Amusement arcades and shopping centres need an arcade claw crane: a coin-operated machine in which a player steers a claw over a heap of plush toys, drops it and wins what it carries to the chute. Toys sell the game, so people must see them from the front and both sides. Operators restock from the front, set the grip strength themselves and move the machine on wheels through ordinary doorways. Sample prizes, 30 N in all, are displayed above the heap.

Children will try to reach the prizes through the prize opening; that must fail. The heap's height changes all day, and the claw must cope down to the bare prize floor.

The maker builds sheet-metal cabinets. There are no press tools, and no more than two small mould tools can be bought.

| Target or limit | Value |
|---|---|
| Yearly volume | 500 |
| Doorway to pass | 900 × 2,100 mm |
| Depth, everything included | 1,100 mm |
| Mass | 130 kg |
| Prize | up to 200 mm, 0.5 kg |
| Field the claw reaches | at least 430 × 300 mm |
| Clear view, three sides | at least 750 mm high |
| Restocking opening | at least 500 mm wide |
| Crossing the field | 3 s |
| Full lowering or lifting | 5 s |
| Duty | 40 plays an hour |
| Prizes on the floor | 150 N |
| Player leaning on the controls' outer edge | 300 N |
| Stability, doors open | 10° tilt |
| Mains | 230 V, 200 W averaged over play |
| Surroundings | indoors, 5 to 35 °C |
| Coin acceptor (operator's standard) | plate 64 × 124 mm, M4 bolts at 52 × 112 mm, body 42 × 100 × 110 mm, 12 V |

# The design

**What the brief asks of the structure**

The moving masses are small. I estimate 2.8 kg for the bridge, 2 kg for the carriage and 0.85 kg for the claw, plus the 0.5 kg prize. People are the heavy loads: 300 N on the controls, hands on doors, and 130 kg pushed over thresholds.

**1. Glass carries the front of the roof**

Four steel corner posts would be simple, but the front two would stand between the players and the toys. I keep two folded posts at the rear and let the 5 mm tempered side panes carry the front of the roof. A pane buckles at π² × 70,000 × (691 × 5³ / 12) / 1,014² = 4.8 kN; its share of roof and gantry is under 100 N. Silicone channels keep glass off steel. Glass shows from the deck at 840 mm to the header band at 1,710 mm.

**2. One hinged glass door**

Two sliding panes would open only half of the 756 mm between the side panes, about 380 mm, and miss the 500 mm asked. One 654 mm door of 6 mm glass turns on pivots and leaves about 620 mm. A check arm stops it at 100° before its glass meets the front strip.

**3. A bridge driven at both ends**

The bridge runs front to back on two 12 mm rails under the roof, and the carriage runs across on two 12 mm rods. Driving the bridge from one rail would skew it: 8 N at 353 mm from the middle is 2.8 N m, which wheels 100 mm apart take as 28 N sideways. So one through shaft turns a wheel on each rail.

Toothed belts would hold position better, but need tensioners and pass a stalled motor's force on. Acetal wheels with polyurethane tyres slip instead. Travel is 355 mm by 488 mm between buffers; switches at the front, back and left trip a few millimetres earlier, and the run to the right is timed.

**4. Three drives from one gear set**

Each axis has a 37 mm, 48 V gear motor, a 30-tooth pinion and a 60-tooth cog of module 1.

| Axis | Needs | Has | Speed |
|---|---|---|---|
| Bridge | 6.2 kg × 1 m/s² = 6 N, plus rolling | 2 × 0.17 N m / 12 mm = 28 N; tyres slip at about 22 N | 160 rpm × π × 24 mm = 201 mm/s |
| Carriage | 3.4 kg × 1 m/s² = 3 N, plus rolling | 28 N; tyres slip at about 11 N | 201 mm/s |
| Winch | 1.35 kg × 9.81 × 16 mm = 0.21 N m | 2 × 0.33 = 0.66 N m | 80 rpm × π × 30 mm = 126 mm/s |

The 6 mm shafts run in flanged ball bearings. Under the carriage a rod sags 20 × 666³ / (48 × 210,000 × 1,018) = 0.6 mm.

**5. The cord reports the landing**

Lowering for a fixed time fails on a changing heap: 200 mm of toys is 1.6 s at winch speed. Instead the cord passes under a pulley on a sprung lever. When the claw lands, the lever falls, lets a switch go and takes up about 15 mm of cord. The raised tips hang 542 mm above the prize floor, and the winch gives 560 mm. At the top, the claw lifts a sliding tube whose flag releases a second switch.

**6. A solenoid claw**

A motor and screw would set a position, but the operator must set a force. A 48 V coil closes three prongs, and pulse width sets the strength; the operator turns it up or down with two knobs behind the coin door. It takes 48 / 15 = 3.2 A, or 154 W. One play heats it with 154 × 4.8 + 34 × 4.2 = 880 J. I estimate 30 N of pull at mid-stroke, still to be tested.

**7. Prizes out, arms kept out**

The chute's mouth is 252 × 264 mm and the round prize opening 252 mm across, for 200 mm toys. The flap opens inward. Held open, it reaches to about 40 mm from the chute's back and comes up under a fixed baffle. A round flap would leave 71 mm free beside it, and more at its rear corners, room enough for a child's arm. So the flap is square and as wide as the 300 mm baffle, which leaves 32 mm at most at the sides; four holes in it clear the heads of the prize ring's screws. The baffle leaves 240 mm of chute for a falling toy.

**8. Controls bolted through to a beam**

At 166 mm from the panel, 300 N makes 50 N m. Over the 72 mm between the upper bolts and the console's lower edge that is 690 N, too much for a 1 mm front panel alone. A 3 mm channel behind the panel carries it to the side panel and the partition. In 1.5 mm sheet, the half of the channel that takes the bolts' pull would have a section modulus of 265 mm³ and reach about 140 MPa, DC01's lowest yield strength; 3 mm gives it 503 mm³, and 140 × 265 / 503 = 74 MPa.

**9. A base on four castors**

The floor is a 1.5 mm pan with a welded top-hat rib over each pair of castors. With 18 kg of prizes the machine weighs 133 kg. On a level floor each castor bears 133 / 4 = 33 kg, but on an uneven one two can carry it all, 67 kg each; castors for 50 kg would be overloaded even without prizes. A player leaning on the console's left corner adds 300 × 644 / 540 = 358 N, or 36 kg, to the front one, and with the wheels swivelled at their worst it bears about 112 kg. So the castors are rated at 150 kg, with wheels 28 mm wide. The prize floor is 9 mm MDF. With 150 N in the middle of a 365 mm span, a 300 mm strip sees 13.7 N m / 4,050 mm³ = 3.4 MPa.

**10. Power and cables**

An enclosed supply gives 48 V 5 A for drives and claw (4.3 A with everything on) and 12 V 8 A for the lights. The gantry loom climbs inside the left rear post to a keyed 16-way plug. Two metal conduits lead on to bridge and carriage, and a coiled lead to the claw. Display and button plugs differ in pitch, so they can't be swapped. The steel doors and the rear panel have earth leads.

**Making, at 500 a year**

- Cabinet and brackets: DC01 sheet, laser cut and folded, so no press tools. The base is welded, then powder coated.
- Rails and rods: C45 bar, sawn, tapped and chromed.
- Wheels, gears, drum and pulleys: acetal, turned, the gears hobbed.
- Claw: free-cutting steel, turned or milled; prongs in stainless steel.
- Carriage covers: ABS. These two use up the mould allowance.
- Gaskets: silicone channel, cut to length.
- Bought: motors, bearings, switches, coil, glass, locks, castors, supply, controls and lights.

**Assembly and service**

1. Weld and coat the base; bolt on the castors.
2. Fit flap and baffle through the window in the chute's back, screw on prize ring and console from inside, then close it.
3. Fit the electrics and the coin door.
4. Bolt on the posts; fit prize floor, guards, shelves, panes and glass door.
5. Build claw, carriage and bridge on the bench, and set them in the roof.
6. Lower the roof onto posts and glass, bolt it and plug in the loom.
7. Close back and lid; test earth, travel and grip.

For service the lid comes off with six screws. The bridge lifts out through the roof once the loom is unplugged, and its rail hooks and its junction box are unscrewed from the door side.

**Check against the brief**

| Target | Verdict |
|---|---|
| Doorway | met: 782 mm wide, 1,904 mm high over the lid screws |
| Depth | met: 960 mm from console light to mains plug, about 1,030 mm with the bend of the mains lead |
| Mass | met by estimate: about 115 kg, loose signs included; to be weighed |
| Prize size | met: narrowest passage 240 mm |
| Prize 0.5 kg | winch met; grip to be tested |
| Field | met: about 480 × 340 mm, of which the chute takes 120 × 170 mm in the front left corner |
| View | met: 852 mm at the front, above the door's stop; 861 mm at the sides, above the prize floor |
| Restocking opening | met: about 620 mm |
| Crossing | met: 488 / 201 = 2.4 s, or 2.6 s with starting and stopping at 1 m/s² |
| Lowering, lifting | met: 4.5 s |
| 40 plays an hour | met: 880 J / 90 s = 10 W; the coil's 10% duty allows 15 W |
| Prize floor | met: 3.4 MPa with all 150 N in the middle; 9 mm MDF breaks at about 23 MPa, and a fifth of that, 4.6 MPa, counts for lasting loads |
| Sample prizes | met: two glass shelves, 15 N each; in the middle of 654 mm, with the shelf's own weight, 3.0 N m / 367 mm³ = 8.2 MPa, against tempered glass's 120 MPa |
| Leaning on controls | met by calculation: about 74 MPa in the 3 mm beam, against 140 MPa, DC01's lowest yield strength |
| 10° tilt | to be tested; estimate 11.5° |
| 200 W average | met: lights 69 W, the rest about 30 W; peaks near 280 W at the supply's output last seconds |
| 5 to 35 °C | to be tested with the electrics closed in |
| Reaching in | to be tested: beside the open flap 389 − 357 = 32 mm stays free on the left and 57 − 30 = 27 mm on the right, with about 40 mm behind it; whether a small child's arm still gets through must be tried; if it does, strips on the chute's walls and back must narrow these gaps |
| Coin acceptor | met: cut-out 43 × 101 mm for the 42 × 100 mm body, M4 holes at 52 × 112 mm, 12 V from the main board |

Weak spots that remain:

- At full grip, plays closer than 57 s apart overheat the coil in the long run, so the grip must be turned down. The controller has to do this by itself; that is still to be programmed.
- Position comes from switches and timing, so a slipping tyre shifts the claw until it is home again.
- The raised claw is held by gearbox friction and a shorted motor, without a brake. Whether they hold it with a prize isn't shown; if it creeps in the test, the winch needs a brake.
- The coin door's strike holds a 60 N pull with little margin, and won't stand prying. With the cash behind it, this stays open: the 1 mm strike must be made of thicker sheet and calculated anew before release.

design.py (build123d, millimetres) builds the pieces and their assembly, and ends with product, the parts list, where each made piece names the folder of its shop programs. Its other words: bodies: what moves as one, the first standing still; joins: how the copies of a body hold; joints: a tree, each at 0 in the pose drawn; stops: copies that meet at the end of a range; loops: pins that close a linkage; couples: gears, screws, belts and cables; followers: pushed along until they touch; springs: their two ends; cables: drawn only; order: each copy with the way it comes from, and how far; show: about six seconds of the product at work; carries: the load of its use; yearly: how many are made in a year; spec: the ratings, loads, sizes and flows of such a product; drives: what moves each axis; tools: tool points with their payload. Part 1 of 5:

FILE: design.py
"""Arcade claw crane: a steel cabinet with a glass showcase, a two-axis gantry, a winch and a solenoid claw."""
import math

from build123d import *


# Stock and fasteners
skin, stout, gauge, plate_t = 1, 1.5, 2, 3          # sheet for panels, for floor and posts, for brackets, for tapped and loaded plates
clear = {3: 3.4, 4: 4.5, 5: 5.5, 6: 6.6}            # clearance holes
clinch_hole = {3: 4.2, 4: 5.4, 5: 6.4, 6: 8.7}
stud_hole = 5.8                                     # clears a weld stud's flange
pilot, standoff_d, standoff_h = 3.2, 4.2, 8         # pilot: for tapping screws 4.2
bush_hole, small_hole, grommet_hole, loom_hole = 5, 12, 16, 22   # for grommets
lead = 0.4                                          # chamfer of bores and shaft ends
tight, bearing_tight = 0.02, 0.01                   # pins and bearings are pressed into holes reamed so much under

# Cabinet; its sheets are measured from the middle of the front face, at floor level
width, depth, height = 780, 740, 1900
half = width / 2
ground, rim_low, deck, roof_low = 75, 798, 840, 1826
ledge, ledge_w, side_lip, pan_h = 824, 30, 14, 25
floor_top = ground + stout
caster_at = [(x, y) for y in (65, depth - 65) for x in (-270, 270)]
caster_holes = [(x, y) for x in (-22, 22) for y in (-28, 28)]
caster_bolts = [(x + u, y + v) for x, y in caster_at for u, v in caster_holes]
caster_trail, caster_wheel_d = 30, 50
stiffener_w, stiffener_h, stiffener_foot = 62, 20, 15
speaker_at, speaker_pitch = (110, 330), 62
earth_at, bond_at = (345, 690), (368, 660)          # studs for the mains earth, and for the doors' earth leads
door_earth, panel_earth, hatch_earth = (310, 280), (-240, 240), (-90, 470)
speaker_screws = [(speaker_at[0] + u * speaker_pitch / 2, speaker_at[1] + v * speaker_pitch / 2) for u in (-1, 1) for v in (-1, 1)]
wall_x, wall_lip = -29, 15                          # the partition's face toward the electrics
wall_holes = [(24, 705), (24, 300), (560, 790), (200, 780)]   # for console, ring, gantry loom and sensor
wall_windows = [((385, 665), (180, 590)), ((345, 700), (640, 760))]
chute_back, chute_floor = 328, 102                  # a prize of 200 lies in a well clear of the flap's swing
chute_window, cover_lap = ((-368, -52), (240, 760)), 16   # flap, baffle and their screws are fitted through it
chute_studs = [(x, z) for x in (-377, -43) for z in (280, 500, 720)]
sensor_at = (130, 780)                              # under the claw's home
sensor_screws = [(sensor_at[0], sensor_at[1] + v) for v in (-12, 12)]
shelf_z, shelf_y = 400, (40, 216)                   # cash shelf
cash_box, cash_at = (170, 170, 150), (113, 130)
cash_guide = (160, 12)                              # length, foot
service_at = (290, 90)
service_screws = [(service_at[0] + u, service_at[1] + 35) for u in (-60, 60)]

# Light strips, 6 x 12
strip_t, strip_w, sill_w = 6, 12, 8
sill_wire, roof_wire = (340, 30), (-340, height - strip_w / 2)

# Prize door
prize_at, prize_d, ring_d, bezel_t = (-187, 379), 252, 296, 12
ring_light_d = 284
ring_screws = [(prize_at[0] + u * 97, prize_at[1] + v * 97) for u in (-1, 1) for v in (-1, 1)]
ring_wire = (prize_at[0] + 136, prize_at[1])
flap_l, flap_t, flap_tab, flap_axis = 284, 6, 130, (5, 532)   # from the axis to the lower edge, thickness, the hinge's length
flap_pin = 4
flap_holes = (-45, 0, 45)
baffle_z, baffle_l, baffle_angle, baffle_x = 600, 100, 30, (-357, -57)
baffle_flange, baffle_studs = 60, [(x, baffle_z + 13) for x in (-327, -207, -87)]

# Coin door and rear hatch: left edge, hinge axis, bottom, top
coin_door, hatch = (10, 360, 105, 749), (-330, -40, 330, 600)
door_gap, door_lip, knuckle_d, leaf_w, leaf_hole = 2, 14.5, 4.5, 15.5, 10
lock_in, coin_lock_z, hatch_lock_z = 39, 428, 465
lock_d, lock_flats, lock_l, cam_square = 19, 16, 16, 7   # standard cam lock
cam_l, cam_w = 36, 20
bezel, bezel_r, bezel_w = (12, 346, 105, 749), 32, 16
bezel_screws = [(x, z) for x in (20, 338) for z in (160, 340, 514, 694)]
door_wire = (338, 620)
acceptor_at, acceptor_face, acceptor_body = (73, 650), (64, 124, 4), (42, 100, 110)
acceptor_holes = [(u, v) for u in (-26, 26) for v in (-56, 56)]
acceptor_bolts = [(acceptor_at[0] + u, acceptor_at[1] + v) for u, v in acceptor_holes]

# Back, as seen from behind
rear_screws = [*((x, z) for x in (-383, 383) for z in (130, 440, 750)), (-130, 90), (130, 90)]
inlet_at, inlet_cut = (-290, 170), (28, 47)         # IEC 60320 C14 module
inlet_screws = [(inlet_at[0] + u, inlet_at[1]) for u in (-20, 20)]
vent_at, vent_slot, vent_pitch, vent_rows = [(-170, 170), (-80, 170), (-170, 700), (-80, 700), (200, 170)], (60, 5), 12, 6
handle_x, handle_z, handle_pitch = 366, 1200, 96
back_screws = [(x, z) for x in (-381, 381) for z in (880, handle_z - handle_pitch / 2, handle_z + handle_pitch / 2, 1520, 1786)]
handle_screws = [(x, handle_z + v * handle_pitch / 2) for x in (-handle_x, handle_x) for v in (-1, 1)]

# Console; its pieces are measured from the middle of its back, at floor level
console_x, console_half, console_reach, console_r = prize_at[0], 187, 166, 35
console_low, console_top, top_t, console_lip = 665, 755, 3, 24
control_z = console_top - top_t                     # upper face of the control plate
frame_bolts, lip_bolts = [(x, 737) for x in (-120, 0, 120)], [(-174, 682), (174, 682)]
frame_flange, console_beam_z, console_beam_w = (140, 728), (662, 758), 25
console_screws = [(x, y) for x in (-145, 0, 145) for y in (-148, -14)]
console_wire, console_light_wires = (console_x + 90, 705), [(-40, 671), (-40, 744.8)]
button_at, button_d, control_hole = (-116, -85), 86, 24
stick_at, stick_pivot, ball_z, ball_d, ball_neck = (105, -82), 738, 819, 36, 24
stick_studs = [(stick_at[0] + u, stick_at[1] + v) for u in (-20, 20) for v in (-42, 42)]   # joystick plate 95 x 60
display_at, display_window = (0, -74), (72, 48)
display_screws = [(display_at[0] + u, display_at[1]) for u in (-44, 44)]

# Showcase
pane_t, door_t, pane_x, pane_y = 5, 6, 378, 7       # inner face of the side panes, front face of the strips
gasket_w, gasket_h, gasket_base, gasket_squeeze = 8, 16, 2, 0.2
gasket_wall = (gasket_w - pane_t) / 2
glass_low, glass_top = ledge + gasket_base, roof_low + gasket_h - gasket_base
door_half, strip_x, door_y = 327, 331, 6.5
door_low, door_top, band_low, band_t = 850, 1813, 1710, 1
pivot_at = (-312, door_y + door_t / 2)
clamp_x, clamp_l, clamp_h, clamp_base = -285, 80, 42, 7
clamp_y, clamp_slot, clamp_pad, liner_t = (-10, 14.5), (-4, 7.5), (76, 3, 32), 1   # from the middle of the glass
pivot_d, pivot_hole, clamp_screws = 5, 9, (-20, 20)
pivot_pins = (16, 36)                               # the upper stands 25 into the roof
pivot_plate = ((-14, 96), (-8.5, 23.5))             # from the pivot
door_swing, check_reach, check_gusset, check_stop, check_pad = 100, 80, 64, (30, 5, 6), 3
stop_x, stop_h, stop_foot = (-228, 312), 18, 20
stop_screws = [(x, door_y + door_t + 12) for x in (-204, 42, 288)]
glass_lock_at, lock_plate, keeper = (304, 1330), (43, 34), (12, 8, 24)
lock_sleeve, lock_lip_gap = (21.2, 26, 2.8), 0.5    # diameter, flange, length in the glass
post_in, post_y, post_lip = 313, 700, 16
slot_x, slot_size, slot_pitch, slot_z = 327, (2.4, 20), 67, 1034
post_bolts, post_loom, driver_hole = [(325, 720), (378, 720)], (351, 720), 13
glass_stop_x, glass_stop_z, glass_stop_half, glass_stop_screws = 365, 1270, 419, (-379, 0, 379)
post_grommet, plug_at = (-332, 1710), (-335, 1632)
socket_holes = [(-11, 22), (11, 22)]
shelf_slots, shelf_size, bracket_l, bracket_h = (2, 6), (746, 88, 5), 95, 84
field_t, field_x, field_y, field_hole = 9, 374, (34, 698), 5
chute_x, chute_y = -115, 299                        # corner of the chute's mouth
field_screws = [(-358, 365), (-358, 680), (0, 680), (358, 680), (358, 365), (358, 48), (0, 48)]
guard_w, guard_t, guard_low, guard_top, foot_top, foot_w = 260, 4, 866, 1048, 986, 32
guard_hole_x, guard_hole_z, guard_pitch, guard_rows = 88, 892, 25, 6
guard_screw_z, guard_foot_screws = guard_hole_z + 3 * guard_pitch, [(x, 20) for x in (-100, 100)]
sign_t, round_sign_d, name_sign, topper = 20, 180, (330, 64), (500, 150)
topper_at, topper_turn, name_sign_lean, round_sign_lean, spare_sign_at = (85, 410), -33, (-60, 20), (205, 10), (110, 645)

# Roof
roof_window, beam_lip = (368, 46, 671), 20
angle_leg, angle_studs = 20, [(x, roof_low - 10) for x in (-300, -100, 100, 300)]
lid_screws = [(x, y) for x in (-379, 379) for y in (60, 370, 680)]
lamp_y, lamp_size = (90, 370, 640), (600, 24, 10)
rail_x, rail_z, rail_y, rod_d = 353, 1795, (45, 672), 12
hanger_w, hanger_foot, hanger_low, hanger_holes = 40, 25, 1777, [(-11, -15), (11, -15)]
buffer_d, buffer_bore = 32, 11.6

# Electrics
panel_y, panel_z, panel_rise, panel_foot = (345, 705), (150, 620), 13, 20
panel_x = wall_x + panel_rise
panel_screws = [(y, z) for y in (365, 685) for z in (panel_z[0] + 9, panel_z[1] - 9)]
supply_at, supply_size = (500, 255), (215, 115, 30)
supply_holes = [(u, v) for u in (-75, 75) for v in (-25, 25)]
board_at, board_size, board_t = (500, 470), (220, 140), 1.6
board_holes = [(u, v) for u in (-105, 0, 105) for v in (-65, 65)]
board_plugs = {"supply": (72, -62), "gantry": (50, 61), "display": (-66, 62), "stick": (-49, 62), "button": (-32, 62), "coin": (-88, 62), "sensor": (-14, 62),
               "service": (-76, -62), "speaker": (-42, -62), "tilt": (-22, -62)}
tilt_at, light_block_at = (665, 470), (665, 350)
block_size, block_holes = (34, 12, 10), (-13, 13)

# Drives: a gear motor, a pinion and a cog for each axis
module, pinion_teeth, cog_teeth, backlash = 1, 30, 60, 0.15
gear_centres, gear_ratio = module * (pinion_teeth + cog_teeth) / 2, cog_teeth / pinion_teeth
gear_w, hub_d, hub_l, nose_d, gear_lift = 7, 18, 8, 8, 5
shaft_d, shaft_play, flat_r = 6, 0.01, 2.5          # shafts are ground to g6; the motors' have a flat
cross_pin_d = 2                                     # ISO 8752
motor_d, motor_boss, motor_circle = 37, 12, 31      # 37 mm gear motor
motor_holes = [(motor_circle / 2 * math.cos(math.radians(a)), motor_circle / 2 * math.sin(math.radians(a))) for a in (90, 210, 330)]
bearing_d, bearing_w, bearing_flange = 13, 5, 15    # F686
spacer_d, spacer_bore, spacer_l, motor_spacer_l = 8, 4.2, 20, 21
spacer_seat, spacer_play, spacer_spigots, motor_spacer_spigots = 5.5, 0.04, (0.9, 2.5), (1.8, 1.8)   # the spigots line the plates up
wheel_d, tread_d, wheel_w, wheel_l, groove_r = 31, 24, 14, 24, 6.5
tyre_d, tyre_groove, tyre_proud = 2, 2.2, 0.5
wheel_pin_z, wheel_mid = 5.5, wheel_l - wheel_w / 2
axle_rise = (tread_d + rod_d) / 2
journal_d, bush_bore, bush_flange, bush_lip = 5.9, 3.2, 10, 0.8
switch_size, switch_holes, switch_button, button_out = (28, 16, 10.3), [(-11.1, -5.15), (11.1, 5.15)], 7, 3   # V-type microswitch
switch_press = 2.1                                  # how far the winch's switches are pressed at rest; they trip at 1.2
switch_arm, switch_hinge, switch_swing = (40, 0.5, 4.3), (11, 9), 16   # the travel switches' lever; it trips after 4 degrees, 5.5 before the buffer

# Bridge; measured from the middle between its rods
bridge_y, rod_z, rod_v = 206, 1736, 42
bridge_travel = (-45, 310)
end_x, end_half, end_low, end_top, end_lip, end_lip_top = 335, 74, -39, 112, 14, 22
rail_w = rail_z - rod_z
shaft_at, idler_at = (50, rail_w + axle_rise), (-50, rail_w + axle_rise)
bridge_motor_at = (shaft_at[0] - gear_centres, shaft_at[1])
bridge_posts = [(-20, 62), (-20, 104), (14, 104)]
retainer_half, retainer_screws = 68, [(-16, 36), (16, 36)]
end_switch_at = (56, 30)                            # the lever's tip meets the middle of the buffer's height
box_x, box_screw = (-351, -311), (326, -10)
box_floor = end_low - 0.5                           # upper face of the junction box's floor
home_switch_at = (-319.5, 14)
home_buffer_at, home_buffer = (-24, -24), (15, 25, 10)   # diameter, length, stud
box_glands, gland_d, gland_l, gland_thread = [(-322, -45), (-322, 52)], 12, 20, 8
switch_wire = (0, 13)
bridge_block_at, bumper_at, bumper_size = (0, -8), (0, -25), (16, 8)

# Carriage; measured from its middle, at the height of the rods
carriage_x, carriage_travel = -233, (-2.8, 485.5)
cover_half, cover_deep, cover_low, cover_top, cover_notch = 72.5, 68, -112, 4, (54, -8)
cover_wall, cover_r, cover_draft = 2, 10, 1
cover_post, cover_post_hollow = (10, 12), (7, 8.5)  # diameters at the rear plate and at the cover's back
cover_screw, cover_slot, cover_mouth = (-11, -61), (20, -92, 3), (-56, 23, 55)
rear_cover_screws, conduit_at, conduit_d = [(-42, -66), (42, -66)], (7, -82), 9
lead_d = 3.5                                        # the claw's lead
conduit_clip, conduit_clip_at = (conduit_d, 10, 11, 1.5), (-57, -71)   # bore, width, from the screw to the bore, thickness
lead_clip, lead_clip_at = (lead_d, 7, 8, 1), (-42, -103)
plate_v = gauge / 2 + spacer_l + plate_t            # outer faces of the front and rear plates
plate_half, plate_low, plate_top, ear_u, ear_v = 66, -107, 34, 70.15, 19
axle_u = 38
carriage_motor_at = (-axle_u, axle_rise - gear_centres)
drum_at, winch_angle = (38, -34), 53
winch_motor_at = (drum_at[0] - gear_centres * math.cos(math.radians(winch_angle)), drum_at[1] - gear_centres * math.sin(math.radians(winch_angle)))
carriage_posts = [(-58, -98), (58, -98), (60, 2), (-61, -52)]
keeper_u, keeper_w, keeper_screws = -54, 20, [(-5, -20), (5, -20)]
carriage_block_at, wire_holes = (-32, -82), [(-47, -76), (-32, -66), (-24, -92)]   # in the front, motor and rear plates
cord_d, cord_v, cord_travel = 2, -32, (-4, 560)
drum_d, drum_flange_d, drum_w, drum_cheek, drum_hub = 26, 42, 10, 1.5, 7   # two layers hold 940 of cord, 4 under the rim; it needs 830
cord_hole, cord_deep, cord_screw_r = 2.5, 7.5, 10.5   # the cord's end is clamped in the drum
pulley_d, pulley_root, pulley_w, pulley_groove = 19, 14, 8, 5
cord_r = (pulley_root + cord_d) / 2
top_pulley_at, lever_pulley_at, lever_at = (cord_r, 14), (20, -62), (-12, -52)
cord_pin_d, cord_pin_l, cord_pin_gap = 3, 14, 0.5   # these pins keep the slack cord in the pulleys' grooves
lever_tail, lever_tab, lever_w = (-35, -10), (-10, 2, 21, 9), 12   # from the pivot; the tab's edges, height and reach
lever_swing, lever_lift, pin_d, stop_pin_d = 14, 1.6, 2.5, 5   # it takes up 15 of cord, 11 of it after the down switch has tripped
lever_spring_v = -30.8
spring_post_at = (lever_at[0] + lever_tail[0], -32)
switch_rest = switch_size[1] / 2 + button_out - switch_press   # from a switch's middle to its pressed button
down_switch_at = (lever_at[0] + lever_tab[0] - switch_rest, -25)
guide_size, guide_bore, guide_w, guide_screws = (26, 16, 12), 8, -88, (-8.5, 8.5)
guide_top = guide_w + guide_size[2] / 2
up_switch_at, flag_outline = (-28, guide_top - switch_rest), ((-24, 6), (-7, 7.5))
sleeve_d, sleeve_spigot, sleeve_bore = 7.95, 6, 4
disc_d, disc_t, claw_top = 40, 4, -115
sleeve_lift = plate_low - claw_top - disc_t         # until the disc meets the front plate
sleeve_drop = 8                                     # the raised claw holds the disc so far over its rest
stop_spring, lever_spring = (10, 0.6, 38), (6, 0.5, 15)   # outer diameter, wire, free length

# Claw; measured down from the top of its cap
claw_turn, claw_d, claw_low_d, claw_bore, claw_step, claw_l = -58, 36, 32, 28, 56, 102
cap_t, cap_spigot, coil_l, claw_bottom, neck_bore = 6, 10, 56, 10, 18
pole_l, pole_cone, plunger_cone, pole_gap = 12, (15, 9.5), (14.5, 9), 1   # the cones raise the pull at mid-stroke
cord_eye, knot_bore, lead_slot, stem_bore, claw_hub_bore, hub_thread = 5, 7, 5, 14, 8, (4, 10, 13)
plunger_d, stem_d, spigot_d, stroke = 16, 13.92, 7.96, 40
stem_seat, stem_flange, stop_washer = 16, (17.8, 3), (24, 15, 2)   # bush and washer keep the plunger's steel off housing and pole, where it would cling
collar_d, collar_h, link_r, lug_t, lug_end = 40, 12, 26, 2.5, 4.5
hub_r, hub_z, claw_hub_d, claw_hub_h, hub_lug_t = 15, -149, 16, 10, 3
knuckle, pivot_play, rivet_d, rivet_hole, link_t, link_w = (49, -119), 0.1, 3, 3.2, 1.5, 9
link_z = -claw_step - collar_h / 2
link_l = math.dist((link_r, link_z), knuckle)
finger_d, finger_start, finger_slope, finger_root, finger_r, finger_bend, finger_end, finger_flat = 5, (56, -120), 20, 12, 65, 76, 38, 16


# ---------------------------------------------------------------- Features that many pieces have

AXES = {"x": Vector(1, 0, 0), "y": Vector(0, 1, 0), "z": Vector(0, 0, 1)}


def across(axis, at):
    """The sketch plane across an axis: (y, z) across x, (x, z) across y, (x, y) across z."""
    return {"x": Plane.YZ.offset(at), "y": Plane.XZ.offset(-at), "z": Plane.XY.offset(at)}[axis]


def polar(r, angle, about=(0, 0)):
    return about[0] + r * math.cos(math.radians(angle)), about[1] + r * math.sin(math.radians(angle))


def shifted(points, by):
    return [(u + by[0], v + by[1]) for u, v in points]


def both_sides(points):
    return [(side * u, v) for side in (-1, 1) for u, v in points]


def slab(axis, start, end, us, vs, r=0, mode=Mode.ADD):
    """A rectangle with corners of radius r, extruded along an axis."""
    with BuildSketch(across(axis, start)) as outline:
        with Locations((sum(us) / 2, sum(vs) / 2)):
            size = abs(us[1] - us[0]), abs(vs[1] - vs[0])
            RectangleRounded(*size, r) if r else Rectangle(*size)
    extrude(outline.sketch, amount=end - start, dir=AXES[axis], mode=mode)


def window(axis, start, end, us, vs, r=0):
    slab(axis, start, end, us, vs, r, Mode.SUBTRACT)


def bosses(axis, start, end, d, points=((0, 0),), mode=Mode.ADD):
    with BuildSketch(across(axis, start)) as circles:
        with Locations(*points):
            Circle(d / 2)
    extrude(circles.sketch, amount=end - start, dir=AXES[axis], mode=mode)


def holes(axis, start, end, d, points=((0, 0),)):
    bosses(axis, start, end, d, points, Mode.SUBTRACT)


def lead_ins(axis, d, faces, points=((0, 0),), deep=lead):
    """Chamfers the mouths of bores of diameter d; faces: where each mouth lies, and the way into the bore (1 or -1)."""
    for at, way in faces:
        with Locations(*(Plane(across(axis, at).from_local_coords(p), z_dir=AXES[axis] * way) for p in points)):
            Cone(d / 2 + deep, d / 2, deep, align=(Align.CENTER, Align.CENTER, Align.MIN), mode=Mode.SUBTRACT)


def bearing_seats(axis, face, way, points, t=gauge):
    holes(axis, face, face + way * t, bearing_d - bearing_tight, points)
    lead_ins(axis, bearing_d - bearing_tight, [(face, way)], points)


def about(middle, size):
    return middle - size / 2, middle + size / 2


def fold(axis, start, end, points, t, radii=None):
    """Sheet that runs along an axis. Its section lies to the left of the points; bends have an inside radius of t, or of radii."""
    path = [Vector(*p) for p in points]
    ways = [(b - a).normalized() for a, b in zip(path, path[1:])]
    left = [Vector(-w.Y, w.X) for w in ways]
    other = [p + (a + b) * (t / (1 + a.dot(b))) for p, a, b in zip(path, left[:1] + left, left + left[-1:])]
    with BuildSketch(across(axis, start)) as section:
        Polygon(*other[::-1], *path, align=None)
        for k, r in enumerate(radii or [t] * (len(path) - 2), 1):
            outer, inner = (path[k], other[k]) if ways[k - 1].cross(ways[k]).Z > 0 else (other[k], path[k])
            fillet(section.vertices().sort_by_distance(inner)[0], r)
            fillet(section.vertices().sort_by_distance(outer)[0], r + t)
    extrude(section.sketch, amount=end - start, dir=AXES[axis])


def tray(xs, ys, z, rise, t):
    """A pan whose outer face lies at z, with four flanges that meet corner to corner."""
    for axis, along, (a, b) in (("x", xs, ys), ("y", ys, xs)):
        section = [(a, z + rise), (a, z), (b, z), (b, z + rise)]
        fold(axis, along[0] + 2 * t, along[1] - 2 * t, section if rise > 0 else section[::-1], t)
        for flange in ((a, a + t), (b - t, b)):
            slab(axis, along[0] + t + 0.2, along[1] - t - 0.2, flange, (z + math.copysign(2 * t, rise), z + rise))


def turned(profile, mode=Mode.ADD):
    """Revolves a profile of (diameter, z) about z."""
    with BuildSketch(Plane.XZ) as section:
        Polygon(*((d / 2, z) for d, z in profile), align=None)
    revolve(section.sketch, Axis.Z, mode=mode)


def hexagon(flats, start, end, mode=Mode.ADD):
    with BuildSketch(across("z", start)) as outline:
        RegularPolygon(flats / 2, 6, major_radius=False)
    extrude(outline.sketch, amount=end - start, mode=mode)


def lock_hole(start, end, at):
    """The cam lock's standard hole: 19 across, with flats 16 apart."""
    with BuildSketch(across("y", start)) as outline:
        with Locations(at):
            Circle(lock_d / 2 + 0.1)
            Rectangle(lock_flats + 0.2, 2 * lock_d, mode=Mode.INTERSECT)
    extrude(outline.sketch, amount=end - start, dir=AXES["y"], mode=Mode.SUBTRACT)


def hinge_length(door):
    return door[3] - door[2] - 50


def hinge_holes(door):
    count = round(hinge_length(door) / 200) + 1
    return [(hinge_length(door) - 42) * (k / (count - 1) - 0.5) for k in range(count)]


def hinge_studs(door, side):
    """Studs for a door's hinge: side 1 in the panel, -1 in the door."""
    return [(door[1] + side * leaf_hole, (door[2] + door[3]) / 2 + z) for z in hinge_holes(door)]


def door_opening(door):
    window("y", 0, skin, (door[0] - door_gap, door[1] + 2.5), (door[2] - door_gap, door[3] + door_gap), 1)


def door_leaf(door, lock_z):
    """A flush door with lips on three sides."""
    left, axis, low, top = door
    fold("x", left + 2 * skin, axis - 2.5, [(door_lip, top), (0, top), (0, low), (door_lip, low)], skin)
    fold("z", low + 2 * skin, top - 2 * skin, [(left, door_lip), (left, 0), (left + 10, 0)], skin)
    lock_hole(0, skin, (left + lock_in, lock_z))


def glass_slots(start, end):
    """Slots for the gaskets of the side panes and the front strips."""
    front, inner, slot = pane_y - gasket_wall + gasket_squeeze, pane_x - gasket_wall + gasket_squeeze, gasket_w - 2 * gasket_squeeze
    for side in (-1, 1):
        window("z", start, end, (side * inner, side * (inner + slot)), (front, post_y))
        window("z", start, end, (side * (strip_x - 0.5), side * inner), (front, front + slot))


def console_outline(start, end, inset, back, mode=Mode.ADD):
    with BuildSketch(across("z", start)) as outline:
        with Locations((0, -back)):
            Rectangle(2 * (console_half - inset), console_reach - inset - back, align=(Align.CENTER, Align.MAX))
        fillet(outline.vertices().group_by(Axis.Y)[0], console_r - inset)
    extrude(outline.sketch, amount=end - start, mode=mode)


def switch_screws(at, turn):
    """Where the two screws of a microswitch stand, with its button turned from +v."""
    return [polar(math.hypot(u, v), math.degrees(math.atan2(v, u)) + turn, at) for u, v in switch_holes]


# ---------------------------------------------------------------- Base

guard_places = [Pos(chute_x - guard_w / 2 + 1, chute_y + 4), Pos(chute_x + 4, chute_y - guard_w / 2 - 1) * Rot(0, 0, -90)]
guard_screws = [tuple((place * Pos(*p)).position)[:2] for place in guard_places for p in guard_foot_screws]
flap_studs = [(prize_at[0] + x, flap_axis[1] + leaf_hole) for x in flap_holes]
console_holes = shifted(frame_bolts + lip_bolts, (console_x, 0))


def make_floor_pan():
    edge, top = half - skin, ground + pan_h
    with BuildPart() as pan:
        fold("x", side_lip + 1 - half, half - side_lip - 1, [(skin, top), (skin, ground), (depth - skin, ground), (depth - skin, top)], stout)
        fold("y", skin + 2 * stout, depth - skin - 2 * stout, [(-edge, top), (-edge, ground), (edge, ground), (edge, top)], stout)
        holes("z", ground, floor_top, clinch_hole[6], caster_bolts)
        holes("z", ground, floor_top, pilot, speaker_screws)
        holes("z", ground, floor_top, 4, [earth_at, bond_at])
        holes("z", ground, floor_top, 8, [speaker_at, *(polar(r, a, speaker_at) for r, step in ((13, 60), (26, 30)) for a in range(0, 360, step))])
        holes("z", ground, floor_top, grommet_hole, [sill_wire])
        holes("y", depth - 3, depth, pilot, rear_screws[-2:])
    return pan.part


def make_stiffener():
    w, foot = stiffener_w / 2, stiffener_w / 2 + stiffener_foot
    with BuildPart() as hat:
        fold("y", 6 - depth / 2, depth / 2 - 6, [(-foot, 0), (-w, 0), (-w, stiffener_h), (w, stiffener_h), (w, 0), (foot, 0)], skin)
    return hat.part


def make_side_panel():
    end = depth / 2 - skin
    with BuildPart() as panel:
        fold("z", ground, ledge - 2 * skin, [(-side_lip, -end), (0, -end), (0, end), (-side_lip, end)], skin)
        fold("y", 2 * skin - end, end - 2 * skin, [(0, rim_low), (0, ledge), (-ledge_w, ledge)], skin)
        holes("y", -end, end, pilot, [(x - half, z) for x, z in rear_screws if x > half - side_lip])
        holes("z", ledge - skin, ledge, driver_hole, [(post_bolts[1][0] - half, side * (post_bolts[1][1] - depth / 2)) for side in (-1, 1)])
    return panel.part


def make_front_panel():
    with BuildPart() as panel:
        slab("y", 0, skin, (-half, half), (ground, ledge - 2 * skin))
        fold("x", ledge_w + 1 - half, half - ledge_w - 1, [(ledge_w, ledge), (0, ledge), (0, rim_low)], skin)
        door_opening(coin_door)
        holes("y", 0, skin, prize_d, [prize_at])
        holes("y", 0, skin, clear[3], ring_screws)
        holes("y", 0, skin, bush_hole, [ring_wire])
        holes("y", 0, skin, clear[5], console_holes)
        holes("y", 0, skin, loom_hole, [console_wire])
    return panel.part


def make_partition():
    lip = wall_x - wall_lip
    with BuildPart() as wall:
        fold("y", ledge_w + 2, depth - 6, [(lip, floor_top), (wall_x, floor_top), (wall_x, deck - skin), (lip, deck - skin)], skin)
        fold("z", ground + pan_h + 2, ledge - 4, [(lip, skin), (wall_x, skin), (wall_x, 2 * ledge_w)], skin)
        holes("x", wall_x - skin, wall_x, loom_hole, wall_holes[:1])
        holes("x", wall_x - skin, wall_x, grommet_hole, wall_holes[1:])
        holes("x", wall_x - skin, wall_x, pilot, panel_screws)
        holes("x", wall_x - skin, wall_x, clear[3], sensor_screws)
        for ys, zs in wall_windows:
            window("x", wall_x - skin, wall_x, ys, zs, 12)
    return wall.part


def make_chute():
    left, right, low = skin - half, wall_x - skin, chute_floor - skin
    back = chute_back + skin
    with BuildPart() as chute:
        fold("x", left + 2 * skin, right - 2 * skin, [(3, low), (back, low), (back, ledge - 4)], skin)
        fold("z", chute_floor + 4, ledge - 4, [(left, chute_back + wall_lip), (left, chute_back), (right, chute_back), (right, chute_back + wall_lip)], skin)
        fold("y", 3, chute_back - 4, [(left, low + wall_lip), (left, low), (right, low), (right, low + wall_lip)], skin)
        window("y", chute_back, back, *chute_window, 12)
        holes("y", chute_back, back, 4, chute_studs)
    return chute.part


def make_chute_cover():
    with BuildPart() as cover:
        slab("y", 0, skin, *((start - cover_lap, end + cover_lap) for start, end in chute_window), 6)
        holes("y", 0, skin, clear[4], chute_studs)
    return cover.part


def make_cash_shelf():
    """The cash box is pushed home against its rear lip."""
    right, low, back = half - skin, shelf_z - wall_lip, shelf_y[1] - skin
    with BuildPart() as shelf:
        fold("y", shelf_y[0] + 2 * skin, shelf_y[1] - 2 * skin, [(right, low), (right, shelf_z), (wall_x, shelf_z), (wall_x, low)], skin)
        fold("x", wall_x + 2 * skin, right - 2 * skin, [(back, shelf_z + wall_lip), (back, shelf_z), (shelf_y[0], shelf_z), (shelf_y[0], low)], skin)
        holes("z", shelf_z - skin, shelf_z, pilot, service_screws)
    return shelf.part


def make_cash_guide():
    length, foot = cash_guide
    with BuildPart() as guide:
        fold("y", *about(0, length), [(0, wall_lip), (0, 0), (foot, 0)], skin)
    return guide.part


def make_console_beam():
    """Behind the front panel, it takes a player's weight on the console to the side panel and the partition."""
    (low, top), edge = console_beam_z, skin + console_beam_w
    with BuildPart() as beam:
        fold("x", side_lip + 1 - half, wall_x - wall_lip - 1, [(edge, top), (skin, top), (skin, low), (edge, low)], plate_t)
        for z in (low, top - plate_t):
            slab("z", z, z + plate_t, (skin - half, wall_x - skin), (skin + 2 * plate_t + 2, edge))
        holes("y", 0, skin + plate_t, clear[5], console_holes)
        holes("y", 0, skin + plate_t, loom_hole + 8, [console_wire])
    return beam.part


def make_door_strike():
    """The door's lip shuts against its front, the lock's cam turns in behind it."""
    with BuildPart() as strike:
        fold("z", -40, 40, [(-22, skin), (-4, skin), (-4, door_lip), (16, door_lip)], skin)
    return strike.part


def make_deck_rim():
    low, edge = deck - skin, half + skin
    with BuildPart() as rim:
        tray((-edge, edge), (-skin, depth), deck, rim_low - deck, skin)
        glass_slots(low, deck)
        window("z", low, deck, (22 - half, chute_x - 1), (field_y[0], chute_y - 1), 6)
        window("z", low, deck, (-20, 345), (62, 665), 12)
        window("z", low, deck, (-345, -55), (345, 665), 12)
        holes("z", low, deck, pilot, field_screws + guard_screws + stop_screws)
        holes("z", low, deck, clear[6], both_sides(post_bolts))
        holes("z", low, deck, loom_hole, both_sides([post_loom]))
        holes("z", low, deck, pivot_hole + 1, [pivot_at])
    return rim.part


def make_baffle():
    """The open flap meets it, and shuts the chute against an arm."""
    with BuildPart() as baffle:
        fold("x", *baffle_x, [(skin, baffle_z + baffle_flange), (skin, baffle_z), polar(baffle_l, -baffle_angle, (skin, baffle_z))], stout)
        holes("y", 0, 3, stud_hole, baffle_studs)
    return baffle.part


def make_cash_box():
    with BuildPart() as box:
        tray(about(0, cash_box[0]), about(0, cash_box[1]), 0, cash_box[2], skin)
        window("y", -cash_box[1], 0, about(0, 80), about(cash_box[2] - 35, 24), 11)
    return box.part


def make_prize_flap():
    """Hangs from its hinge's axis, as wide as the baffle. Four holes clear the heads of the ring's screws."""
    with BuildPart() as flap:
        slab("y", -flap_t / 2, flap_t / 2, [x - prize_at[0] for x in baffle_x], (-flap_l, -5), 4)
        holes("y", -flap_t, flap_t, 3, [(x, -leaf_hole - 2) for x in flap_holes])
        holes("y", -flap_t, flap_t, 8, shifted(ring_screws, (-prize_at[0], -flap_axis[1])))
    return flap.part


def make_prize_ring():
    with BuildPart() as ring:
        with BuildSketch(Plane.XZ):
            Circle(ring_d / 2)
            Circle(prize_d / 2, mode=Mode.SUBTRACT)
        extrude(amount=bezel_t)
        holes("y", -bezel_t, 0, 3, shifted(ring_screws, (-prize_at[0], -prize_at[1])))
        holes("y", -bezel_t, 0, 5, [(ring_wire[0] - prize_at[0], 0)])
    return ring.part


def make_coin_door():
    with BuildPart() as door:
        door_leaf(coin_door, coin_lock_z)
        window("y", 0, skin, about(acceptor_at[0], acceptor_body[0] + 1), about(acceptor_at[1], acceptor_body[1] + 1), 1)
        holes("y", 0, skin, clear[4], acceptor_bolts)
        holes("y", 0, skin, clear[3], bezel_screws)
        holes("y", 0, skin, bush_hole, [door_wire])
    return door.part


def door_frame(start, end, inset, w):
    """A band with round corners that follows the coin door's bezel."""
    left, right, low, top = bezel
    slab("y", start, end, (left + inset, right - inset), (low + inset, top - inset), bezel_r - inset)
    window("y", start, end, (left + inset + w, right - inset - w), (low + inset + w, top - inset - w), bezel_r - inset - w)


def make_door_bezel():
    with BuildPart() as frame:
        door_frame(-bezel_t, 0, 0, bezel_w)
        holes("y", -bezel_t, 0, 3, bezel_screws)
        holes("y", -bezel_t, 0, 5, [door_wire])
    return frame.part


def make_lock_cam():
    with BuildPart() as cam:
        with BuildSketch():
            SlotCenterPoint(((cam_w / 2 - cam_l) / 2, 0), (0, 0), cam_w)
            Rectangle(cam_square + 0.2, cam_square + 0.2, mode=Mode.SUBTRACT)
        extrude(amount=plate_t)
    return cam.part


def make_rear_panel():
    with BuildPart() as panel:
        with BuildSketch(Plane.XZ):
            with Locations((0, ground)):
                Rectangle(width, rim_low - ground - 0.5, align=(Align.CENTER, Align.MIN))
            with Locations(*vent_at), GridLocations(0, vent_pitch, 1, vent_rows):
                SlotOverall(*vent_slot, mode=Mode.SUBTRACT)
        extrude(amount=-skin)
        door_opening(hatch)
        window("y", 0, skin, about(inlet_at[0], inlet_cut[0]), about(inlet_at[1], inlet_cut[1]), 1)
        holes("y", 0, skin, pilot, inlet_screws)
        holes("y", 0, skin, clear[4], rear_screws)
    return panel.part


def make_rear_hatch():
    with BuildPart() as door:
        door_leaf(hatch, hatch_lock_z)
    return door.part


board_screws, supply_screws = shifted(board_holes, board_at), shifted(supply_holes, supply_at)
tilt_screws = [(tilt_at[0], tilt_at[1] + v) for v in (-45, 45)]
light_block_screws = [(light_block_at[0] + u, light_block_at[1]) for u in block_holes]


def make_electronics_panel():
    (low, top), face = panel_z, panel_x - skin
    with BuildPart() as panel:
        fold("y", *panel_y, [(wall_x, top), (wall_x, top - panel_foot), (face, top - panel_foot), (face, low + panel_foot), (wall_x, low + panel_foot), (wall_x, low)], skin)
        holes("x", wall_x, panel_x, clear[4], panel_screws + supply_screws)
        holes("x", face, panel_x, standoff_d, board_screws)
        holes("x", face, panel_x, pilot, tilt_screws)
        holes("x", face, panel_x, 2.2, light_block_screws)
    return panel.part


def make_main_board():
    with BuildPart() as board:
        with BuildSketch():
            Rectangle(*board_size)
            with Locations(*board_holes):
                Circle(1.6, mode=Mode.SUBTRACT)
        extrude(amount=board_t)
    return board.part


# ---------------------------------------------------------------- Console

def make_console_wall():
    w, lip, r = console_half, console_half - console_lip, console_r - skin
    with BuildPart() as wall:
        fold("z", console_low, control_z, [(-lip, 0), (-w, 0), (-w, -console_reach), (w, -console_reach), (w, 0), (lip, 0)], skin, [skin, r, r, skin])
        holes("y", -skin, 0, clinch_hole[5], lip_bolts)
        holes("x", w - skin, w, bush_hole, console_light_wires)
    return wall.part


def make_console_floor():
    with BuildPart() as floor:
        console_outline(0, skin, skin, 2.5)
    return floor.part


def make_console_frame():
    """The control plate lies on it; the console hangs by its rear flange."""
    (w, foot), low, top = frame_flange, control_z - 2 * gauge, control_z - gauge
    with BuildPart() as frame:
        console_outline(low, top, skin, 2 * gauge)
        fold("x", -w, w, [(0, foot), (0, top), (-20, top)], gauge)
        window("z", low, top, about(0, 2 * console_half - 40), (28 - console_reach, -24), 12)
        holes("z", low, top, clinch_hole[3], console_screws)
        holes("y", -gauge, 0, clinch_hole[5], frame_bolts)
    return frame.part


def control_holes(t):
    holes("z", 0, t, control_hole + 0.4, [button_at, stick_at])
    holes("z", 0, t, clear[3], console_screws)
    window("z", 0, t, about(display_at[0], display_window[0]), about(display_at[1], display_window[1]), 2)


def make_control_plate():
    with BuildPart() as plate:
        console_outline(0, gauge, skin + 0.4, 2.5)
        control_holes(gauge)
        holes("z", 0, gauge, 4, stick_studs)
        holes("z", 0, gauge, standoff_d, display_screws)
    return plate.part


def make_console_top():
    with BuildPart() as top:
        console_outline(0, top_t, 0, 0.3)
        control_holes(top_t)
    return top.part


# ---------------------------------------------------------------- Showcase

slots_z = [slot_z + k * slot_pitch for k in range(9)]


def post(side):
    back = depth - skin
    section = [(side * x, y) for x, y in ((post_in, back), (post_in, post_y), (half, post_y), (half, back), (half - post_lip, back))]
    fold("z", deck, roof_low, section[::side], stout)
    with BuildSketch(across("y", post_y)) as slots:
        with Locations(*((side * slot_x, z) for z in slots_z)):
            Rectangle(*slot_size)
    extrude(slots.sketch, amount=-stout, mode=Mode.SUBTRACT)
    holes("y", post_y, post_y + stout, pilot, [(side * glass_stop_x, glass_stop_z + z) for z in glass_stop_screws])
    holes("y", back - stout, back, pilot, [(x, z) for x, z in back_screws if x * side > 0])


def make_right_post():
    with BuildPart() as right:
        post(1)
    return right.part


def make_left_post():
    with BuildPart() as left:
        post(-1)
        holes("y", post_y, post_y + stout, grommet_hole, [post_grommet])
        holes("y", post_y, post_y + stout, 2.2, shifted(socket_holes, plug_at))
    return left.part


def make_post_foot():
    with BuildPart() as foot:
        slab("z", 0, gauge, (post_in + stout, half - stout), (post_y + stout, depth - skin - stout), 3)
        holes("z", 0, gauge, clinch_hole[6], post_bolts)
        holes("z", 0, gauge, loom_hole, [post_loom])
    return foot.part


def make_back_wall():
    with BuildPart() as wall:
        slab("y", depth - skin, depth, (-half, half), (deck + 2 * skin, roof_low - 0.5))
        fold("x", 2 - post_in, post_in - 2, [(depth - angle_leg, deck), (depth, deck), (depth, deck + angle_leg)], skin)
        holes("y", depth - skin, depth, 4, angle_studs)
        holes("y", depth - skin, depth, clear[4], back_screws)
        holes("y", depth - skin, depth, clear[5], handle_screws)
    return wall.part


def make_glass_stop():
    leg = pane_x - gasket_wall - glass_stop_x
    with BuildPart() as stop:
        fold("z", -glass_stop_half, glass_stop_half, [(leg, -14), (leg, 0), (-9, 0)], skin)
        holes("y", -skin, 0, clear[4], [(0, z) for z in glass_stop_screws])
    return stop.part


def make_door_stop():
    """Its foot lies on z = 0, the door shuts against y = 0."""
    middle = sum(stop_x) / 2
    with BuildPart() as stop:
        fold("x", stop_x[0] - middle, stop_x[1] - middle, [(0, stop_h), (0, 0), (stop_foot, 0)], skin)
        holes("z", 0, skin, clear[4], shifted(stop_screws, (-middle, -door_y - door_t)))
    return stop.part


gasket_section = [(-gasket_w / 2, 0.7), (0.7 - gasket_w / 2, 0), (gasket_w / 2 - 0.7, 0), (gasket_w / 2, 0.7), (gasket_w / 2, gasket_h), (pane_t / 2, gasket_h), (pane_t / 2, gasket_base),
                  (-pane_t / 2, gasket_base), (-pane_t / 2, gasket_h), (-gasket_w / 2, gasket_h)]
side_gasket_y = (pane_y + pane_t + gasket_wall, post_y)
side_gasket_l, post_gasket_l, strip_gasket_l = side_gasket_y[1] - side_gasket_y[0], roof_low - deck, pane_x - gasket_wall - strip_x


def gasket(length):
    with BuildPart() as channel:
        with BuildSketch(across("x", -length / 2)):
            Polygon(*gasket_section, align=None)
        extrude(amount=length)
    return channel.part


def make_side_gasket():
    return gasket(side_gasket_l)


def make_post_gasket():
    return gasket(post_gasket_l)


def make_strip_gasket():
    return gasket(strip_gasket_l)


clamp_section = [(clamp_y[0], 0), (clamp_y[1], 0), (clamp_y[1], clamp_h), (clamp_slot[1], clamp_h), (clamp_slot[1], clamp_base),
                 (clamp_slot[0], clamp_base), (clamp_slot[0], clamp_h), (clamp_y[0], clamp_h)]
clamp_pins, clamp_screw_z = [(side * (clamp_x - pivot_at[0]), 0) for side in (-1, 1)], 26


def make_pivot_clamp():
    """It has a pin hole at each end, and so fits the door's top and bottom."""
    with BuildPart() as clamp:
        with BuildSketch(across("x", -clamp_l / 2)):
            Polygon(*clamp_section, align=None)
        extrude(amount=clamp_l)
        holes("z", 0, clamp_base, pivot_d - tight, clamp_pins)
        holes("y", clamp_slot[1], clamp_y[1], 5, [(x, clamp_screw_z) for x in clamp_screws])
    return clamp.part


def make_clamp_liner():
    """It lies between the glass and all of the clamp's metal."""
    with BuildPart() as liner:
        slab("x", *about(0, clamp_l), about(0, door_t + 2 * liner_t), (clamp_base, clamp_h))
        window("x", *about(0, clamp_l), about(0, door_t), (clamp_base + liner_t, clamp_h))
    return liner.part


def make_clamp_pad():
    """It spreads the force of the set screws, which are done up to 1 N m, over the liner."""
    w, t, h = clamp_pad
    with BuildPart() as pad:
        slab("y", 0, t, about(0, w), about(0, h), 2)
    return pad.part


def make_pivot_plate():
    with BuildPart() as plate:
        slab("z", 0, plate_t, *pivot_plate, 3)
        holes("z", 0, plate_t, pivot_hole)
    return plate.part


pin_pitch = 2 * (clamp_x - pivot_at[0])


def make_check_arm():
    """Pinned on the upper clamp, it meets the check stop before the door's glass can meet the front strip."""
    heel, toe, w = pin_pitch / 2 - clamp_l / 2, pin_pitch + 8, -clamp_y[0]
    with BuildPart() as arm:
        with BuildSketch() as outline:
            Polygon((heel, -w), (toe, -w), (toe, w), polar(check_gusset, door_swing), polar(check_reach, door_swing), polar(check_reach, door_swing + 8), (heel, w), align=None)
            fillet(outline.vertices(), 2)
            with Locations((0, 0), (pin_pitch, 0)):
                Circle((pivot_d - tight) / 2, mode=Mode.SUBTRACT)
        extrude(amount=plate_t)
    return arm.part


def make_check_stop():
    with BuildPart() as block:
        Box(*check_stop)
    return block.part


pivot_bush_profile = [(pivot_d + 0.1, 2), (14, 2), (14, 0), (pivot_hole + 0.05, 0), (pivot_hole + 0.05, -3.5), (pivot_hole - 1, -4), (pivot_d + 0.1, -4)]


def make_pivot_bush():
    with BuildPart() as bush:
        turned(pivot_bush_profile)
    return bush.part


def make_lock_plate():
    """Its hole keys the lock, and its lip round the door's edge keeps both from turning. Its back lies on y = 0."""
    (w, h), edge = lock_plate, door_half - glass_lock_at[0] + lock_lip_gap
    with BuildPart() as plate:
        fold("z", *about(0, h), [(edge, liner_t + door_t), (edge, 0), (edge + stout - w, 0)], stout)
        fillet(plate.edges().filter_by(Axis.Y).group_by(Axis.X)[0], 13)
        lock_hole(-stout, 0, (0, 0))
    return plate.part


lock_sleeve_profile = [(lock_d + 0.2, -lock_sleeve[2]), (lock_sleeve[0] - 0.6, -lock_sleeve[2]), (lock_sleeve[0], 0.3 - lock_sleeve[2]), (lock_sleeve[0], 0),
                       (lock_sleeve[1], 0), (lock_sleeve[1], liner_t), (lock_d + 0.2, liner_t)]


def make_lock_sleeve():
    """One from each side keeps the lock's barrel, plate and nut off the glass."""
    with BuildPart() as sleeve:
        turned(lock_sleeve_profile)
    return sleeve.part


def make_lock_keeper():
    with BuildPart() as block:
        Box(*keeper)
    return block.part


def make_door_band():
    with BuildPart() as band:
        slab("y", 0, band_t, (-door_half, door_half), (band_low, roof_low - stop_h - 1))
        window("y", 0, band_t, (-door_half, clamp_x + clamp_l / 2 + 1), (door_top + liner_t + clamp_base - clamp_h - 1, roof_low))
    return band.part


def band(length):
    with BuildPart() as strip:
        slab("y", 0, band_t, about(0, length), (band_low, roof_low))
    return strip.part


side_band_y = (pane_y + pane_t + band_t, post_y - gasket_h)


def make_side_band():
    return band(side_band_y[1] - side_band_y[0])


def make_strip_band():
    return band(pane_x - strip_x)


def make_shelf():
    with BuildPart() as shelf:
        slab("z", 0, shelf_size[2], about(0, shelf_size[0]), (-2 - shelf_size[1], -2), 3)
    return shelf.part


def make_shelf_bracket():
    """Measured from the post's face and the shelf's underside."""
    with BuildPart() as bracket:
        with BuildSketch(across("x", -gauge / 2)):
            with BuildLine():
                Polyline((-bracket_l, -8), (-bracket_l, 6), (4 - bracket_l, 6), (4 - bracket_l, 0), (0, 0), (0, -bracket_h), (-8, -bracket_h))
                RadiusArc((-8, -bracket_h), (-bracket_l, -8), -120)
            make_face()
            with Locations((0, -2), (0, -2 - slot_pitch)):
                Polygon((0, 0), (0, -10), (stout + 0.5, -10), (stout + 0.5, -15), (stout + 1.5, -17), (7, -17), (7, 0), align=None)
        extrude(amount=gauge)
    return bracket.part

def make_playfield():
    with BuildPart() as field:
        with BuildSketch():
            with Locations((0, sum(field_y) / 2)):
                Rectangle(2 * field_x, field_y[1] - field_y[0])
            with Locations((chute_x, chute_y)):
                RectangleRounded(width / 2, depth / 2, 6, align=Align.MAX, mode=Mode.SUBTRACT)
            with Locations(*field_screws, *guard_screws):
                Circle(field_hole / 2, mode=Mode.SUBTRACT)
        extrude(amount=field_t)
    return field.part


def make_guard_foot():
    low = deck + field_t
    with BuildPart() as foot:
        fold("x", *about(0, guard_w), [(0, foot_top), (0, low), (foot_w, low)], guard_t)
        holes("y", 0, guard_t, clear[4], both_sides([(guard_hole_x, guard_screw_z)]))
        holes("z", low, low + guard_t, 5, guard_foot_screws)
    return foot.part


def make_guard():
    with BuildPart() as guard:
        slab("y", -guard_t, 0, about(0, guard_w), (guard_low, guard_top), 8)
        holes("y", -guard_t, 0, clear[4], both_sides([(guard_hole_x, guard_hole_z + k * guard_pitch) for k in range(guard_rows)]))
    return guard.part


def make_round_sign():
    with BuildPart() as sign:
        with BuildSketch():
            Circle(round_sign_d / 2)
        extrude(amount=sign_t)
    return sign.part


def make_name_sign():
    with BuildPart() as sign:
        with BuildSketch():
            RectangleRounded(*name_sign, 10)
        extrude(amount=sign_t)
    return sign.part


def make_topper_board():
    with BuildPart() as board:
        with BuildSketch():
            RectangleRounded(*topper, 30)
        extrude(amount=sign_t)
    return board.part


# ---------------------------------------------------------------- Roof

hanger_places = [Pos(x, y, roof_low) * Rot(0, 0, turn) for x in (-rail_x, rail_x) for y, turn in zip(rail_y, (0, 180))]
hanger_screws = [tuple((place * Pos(*p)).position)[:2] for place in hanger_places for p in hanger_holes]
front_buffer_l = bridge_y + bridge_travel[0] - retainer_half - rail_y[0]
rear_buffer_l = rail_y[1] - bridge_y - bridge_travel[1] - retainer_half
rail_l, rod_l, end_thread = rail_y[1] - rail_y[0], 2 * (end_x - gauge), (6, 14, 18)   # M6, its length, the hole's depth


def make_roof_frame():
    top, edge = roof_low + skin, half + skin
    with BuildPart() as frame:
        tray((-edge, edge), (-skin, depth), roof_low, height - roof_low, skin)
        glass_slots(roof_low, top)
        window("z", roof_low, top, (-roof_window[0], roof_window[0]), roof_window[1:], 6)
        holes("z", roof_low, top, clinch_hole[4], hanger_screws)
        holes("z", roof_low, top, clear[6], both_sides(post_bolts))
        holes("z", roof_low, top, loom_hole, both_sides([post_loom]))
        holes("z", roof_low, top, pivot_hole + 1, [pivot_at])
        holes("z", roof_low, top, pilot, stop_screws)
        holes("y", -skin, 0, bush_hole, [roof_wire])
    return frame.part


def make_roof_beam():
    """It rests the roof on a side pane, and carries the lid."""
    inner, seat, top = pane_x - gasket_wall, roof_low + gasket_h, height - skin
    with BuildPart() as beam:
        fold("y", depth / 2 - post_y, post_y - depth / 2, [(inner, roof_low + skin), (inner, seat), (half, seat), (half, top), (half - beam_lip, top)], skin)
        holes("z", top - skin, top, pilot, [(x, y - depth / 2) for x, y in lid_screws if x > 0])
    return beam.part


def make_roof_angle():
    """The back wall's studs are nutted to it from inside the showcase."""
    back = depth - skin
    with BuildPart() as angle:
        fold("x", 2 - post_in, post_in - 2, [(back, roof_low - angle_leg), (back, roof_low), (back - angle_leg, roof_low)], skin)
        holes("y", back - skin, back, clear[5], angle_studs)
    return angle.part


def make_roof_lid():
    edge = half - beam_lip - 2
    with BuildPart() as lid:
        slab("z", height - skin, height, (0.5 - half, half - 0.5), (2.5, depth - 3.5))
        fold("x", -edge, edge, [(depth - 1.5, height - 15), (depth - 1.5, height), (depth / 2, height)], skin)
        fold("x", roof_wire[0] + 15, edge, [(depth / 2, height), (0.5, height), (0.5, height - 15)], skin)
        holes("z", height - skin, height, clear[4], lid_screws)
    return lid.part


def make_rail_hanger():
    with BuildPart() as hanger:
        fold("x", *about(0, hanger_w), [(0, hanger_low - roof_low), (0, 0), (-hanger_foot, 0)], gauge)
        holes("y", -gauge, 0, clear[6], [(0, rail_z - roof_low)])
        holes("z", -gauge, 0, clear[4], hanger_holes)
    return hanger.part


def rod(length):
    """Bright bar, tapped at both ends."""
    d, _, deep = end_thread
    with BuildPart() as bar:
        Cylinder(rod_d / 2, length)
        for way in (-1, 1):
            holes("z", way * length / 2, way * (length / 2 - end_thread[1]), d)
            holes("z", way * length / 2, way * (length / 2 - deep), d - 1)
    return bar.part


def make_rail():
    return rod(rail_l)


def tube(outer, bore, length):
    with BuildPart() as sleeve:
        with BuildSketch():
            Circle(outer / 2)
            Circle(bore / 2, mode=Mode.SUBTRACT)
        extrude(amount=length)
    return sleeve.part


def make_front_buffer():
    return tube(buffer_d, buffer_bore, front_buffer_l)


def make_rear_buffer():
    return tube(buffer_d, buffer_bore, rear_buffer_l)


# ---------------------------------------------------------------- Drives

gear_l = gear_w + hub_l + 1
gear_pin_z = gear_w + hub_l / 2
cog_in = bearing_w + gear_l - gear_pin_z            # from a bearing's outer face to the cog's cross pin
shaft_half, axle_half = end_x + 1 + wheel_l, plate_v + 1 + wheel_l
drum_l = 2 * drum_cheek + drum_w + drum_hub + 1
drum_pin_z = drum_l - drum_hub / 2
drum_shaft_z = (-3, plate_v + 1 + drum_l)
shaft_pins = [end_x + 1 + wheel_pin_z, end_x + 1 - cog_in, -end_x - 1 - wheel_pin_z]
axle_pins = [plate_v + 1 + wheel_pin_z, plate_v + 1 - cog_in, -plate_v - 1 - wheel_pin_z]
drum_pins = [plate_v + 1 + drum_pin_z, plate_v + 1 - cog_in]


def cross_holes(*heights):
    holes("x", -hub_d, hub_d, cross_pin_d, [(0, z) for z in heights])


def gear_blank(teeth, bore):
    tip = module * (teeth + 2)
    return [(bore, 0), (tip, 0), (tip, gear_w), (hub_d, gear_w), (hub_d, gear_l - 1), (nose_d, gear_l - 1), (nose_d, gear_l), (bore, gear_l)]


def gear(teeth, phase, bore):
    """A spur gear with involute teeth of 20 degrees and a hub."""
    pitch, pressure = module * teeth / 2, math.radians(20)
    base, root, tip = pitch * math.cos(pressure), pitch - 1.25 * module, pitch + module

    def flank(r, side):
        roll = math.acos(min(base / r, 1))
        gap = (math.pi * module / 2 + backlash) / (2 * pitch) - math.tan(pressure) + pressure + math.tan(roll) - roll
        return polar(r, side * math.degrees(gap))

    with BuildPart() as wheel:
        turned(gear_blank(teeth, bore))
        lead_ins("z", bore, [(0, 1), (gear_l, -1)], deep=lead + (shaft_d - bore) / 2)
        with BuildSketch(mode=Mode.PRIVATE) as space:
            with BuildLine():
                for side in (-1, 1):
                    ThreePointArc(flank(root, side), flank(pitch, side), flank(tip + 0.1, side))
                for r in (root, tip + 0.1):
                    Line(flank(r, -1), flank(r, 1))
            make_face()
        with BuildSketch():
            with PolarLocations(0, teeth, phase * 360 / teeth):
                add(space.sketch)
        extrude(amount=gear_w, mode=Mode.SUBTRACT)
    return wheel.part


def make_pinion():
    """The flat of its bore takes the motor's torque; the set screw only holds it in place."""
    with BuildPart() as pinion:
        add(gear(pinion_teeth, 0.5, 2 * flat_r))
        with BuildSketch():
            Circle(shaft_d / 2)
            with Locations((flat_r, 0)):
                Rectangle(shaft_d, shaft_d, align=(Align.MIN, Align.CENTER), mode=Mode.SUBTRACT)
        extrude(amount=gear_l, mode=Mode.SUBTRACT)
        holes("x", 0, hub_d, 3, [(0, gear_pin_z)])
    return pinion.part


def make_cog():
    with BuildPart() as cog:
        add(gear(cog_teeth, 0, shaft_d))
        cross_holes(gear_pin_z)
    return cog.part


groove_d, tyre_seat = tread_d - 2 * tyre_proud, tread_d - 2 * tyre_d
wheel_blank = [(shaft_d, 0), (nose_d, 0), (nose_d, 1), (hub_d, 1), (hub_d, wheel_l - wheel_w), (wheel_d, wheel_l - wheel_w), (wheel_d, wheel_l), (shaft_d, wheel_l)]


def make_wheel():
    with BuildPart() as wheel:
        turned(wheel_blank)
        lead_ins("z", shaft_d, [(0, 1), (wheel_l, -1)])
        with Locations((0, 0, wheel_mid)):
            Torus(groove_d / 2 + groove_r, groove_r, mode=Mode.SUBTRACT)
        low, top = about(wheel_mid, tyre_groove)
        turned([(tyre_seat, low), (wheel_d, low), (wheel_d, top), (tyre_seat, top)], Mode.SUBTRACT)
        cross_holes(wheel_pin_z)
    return wheel.part
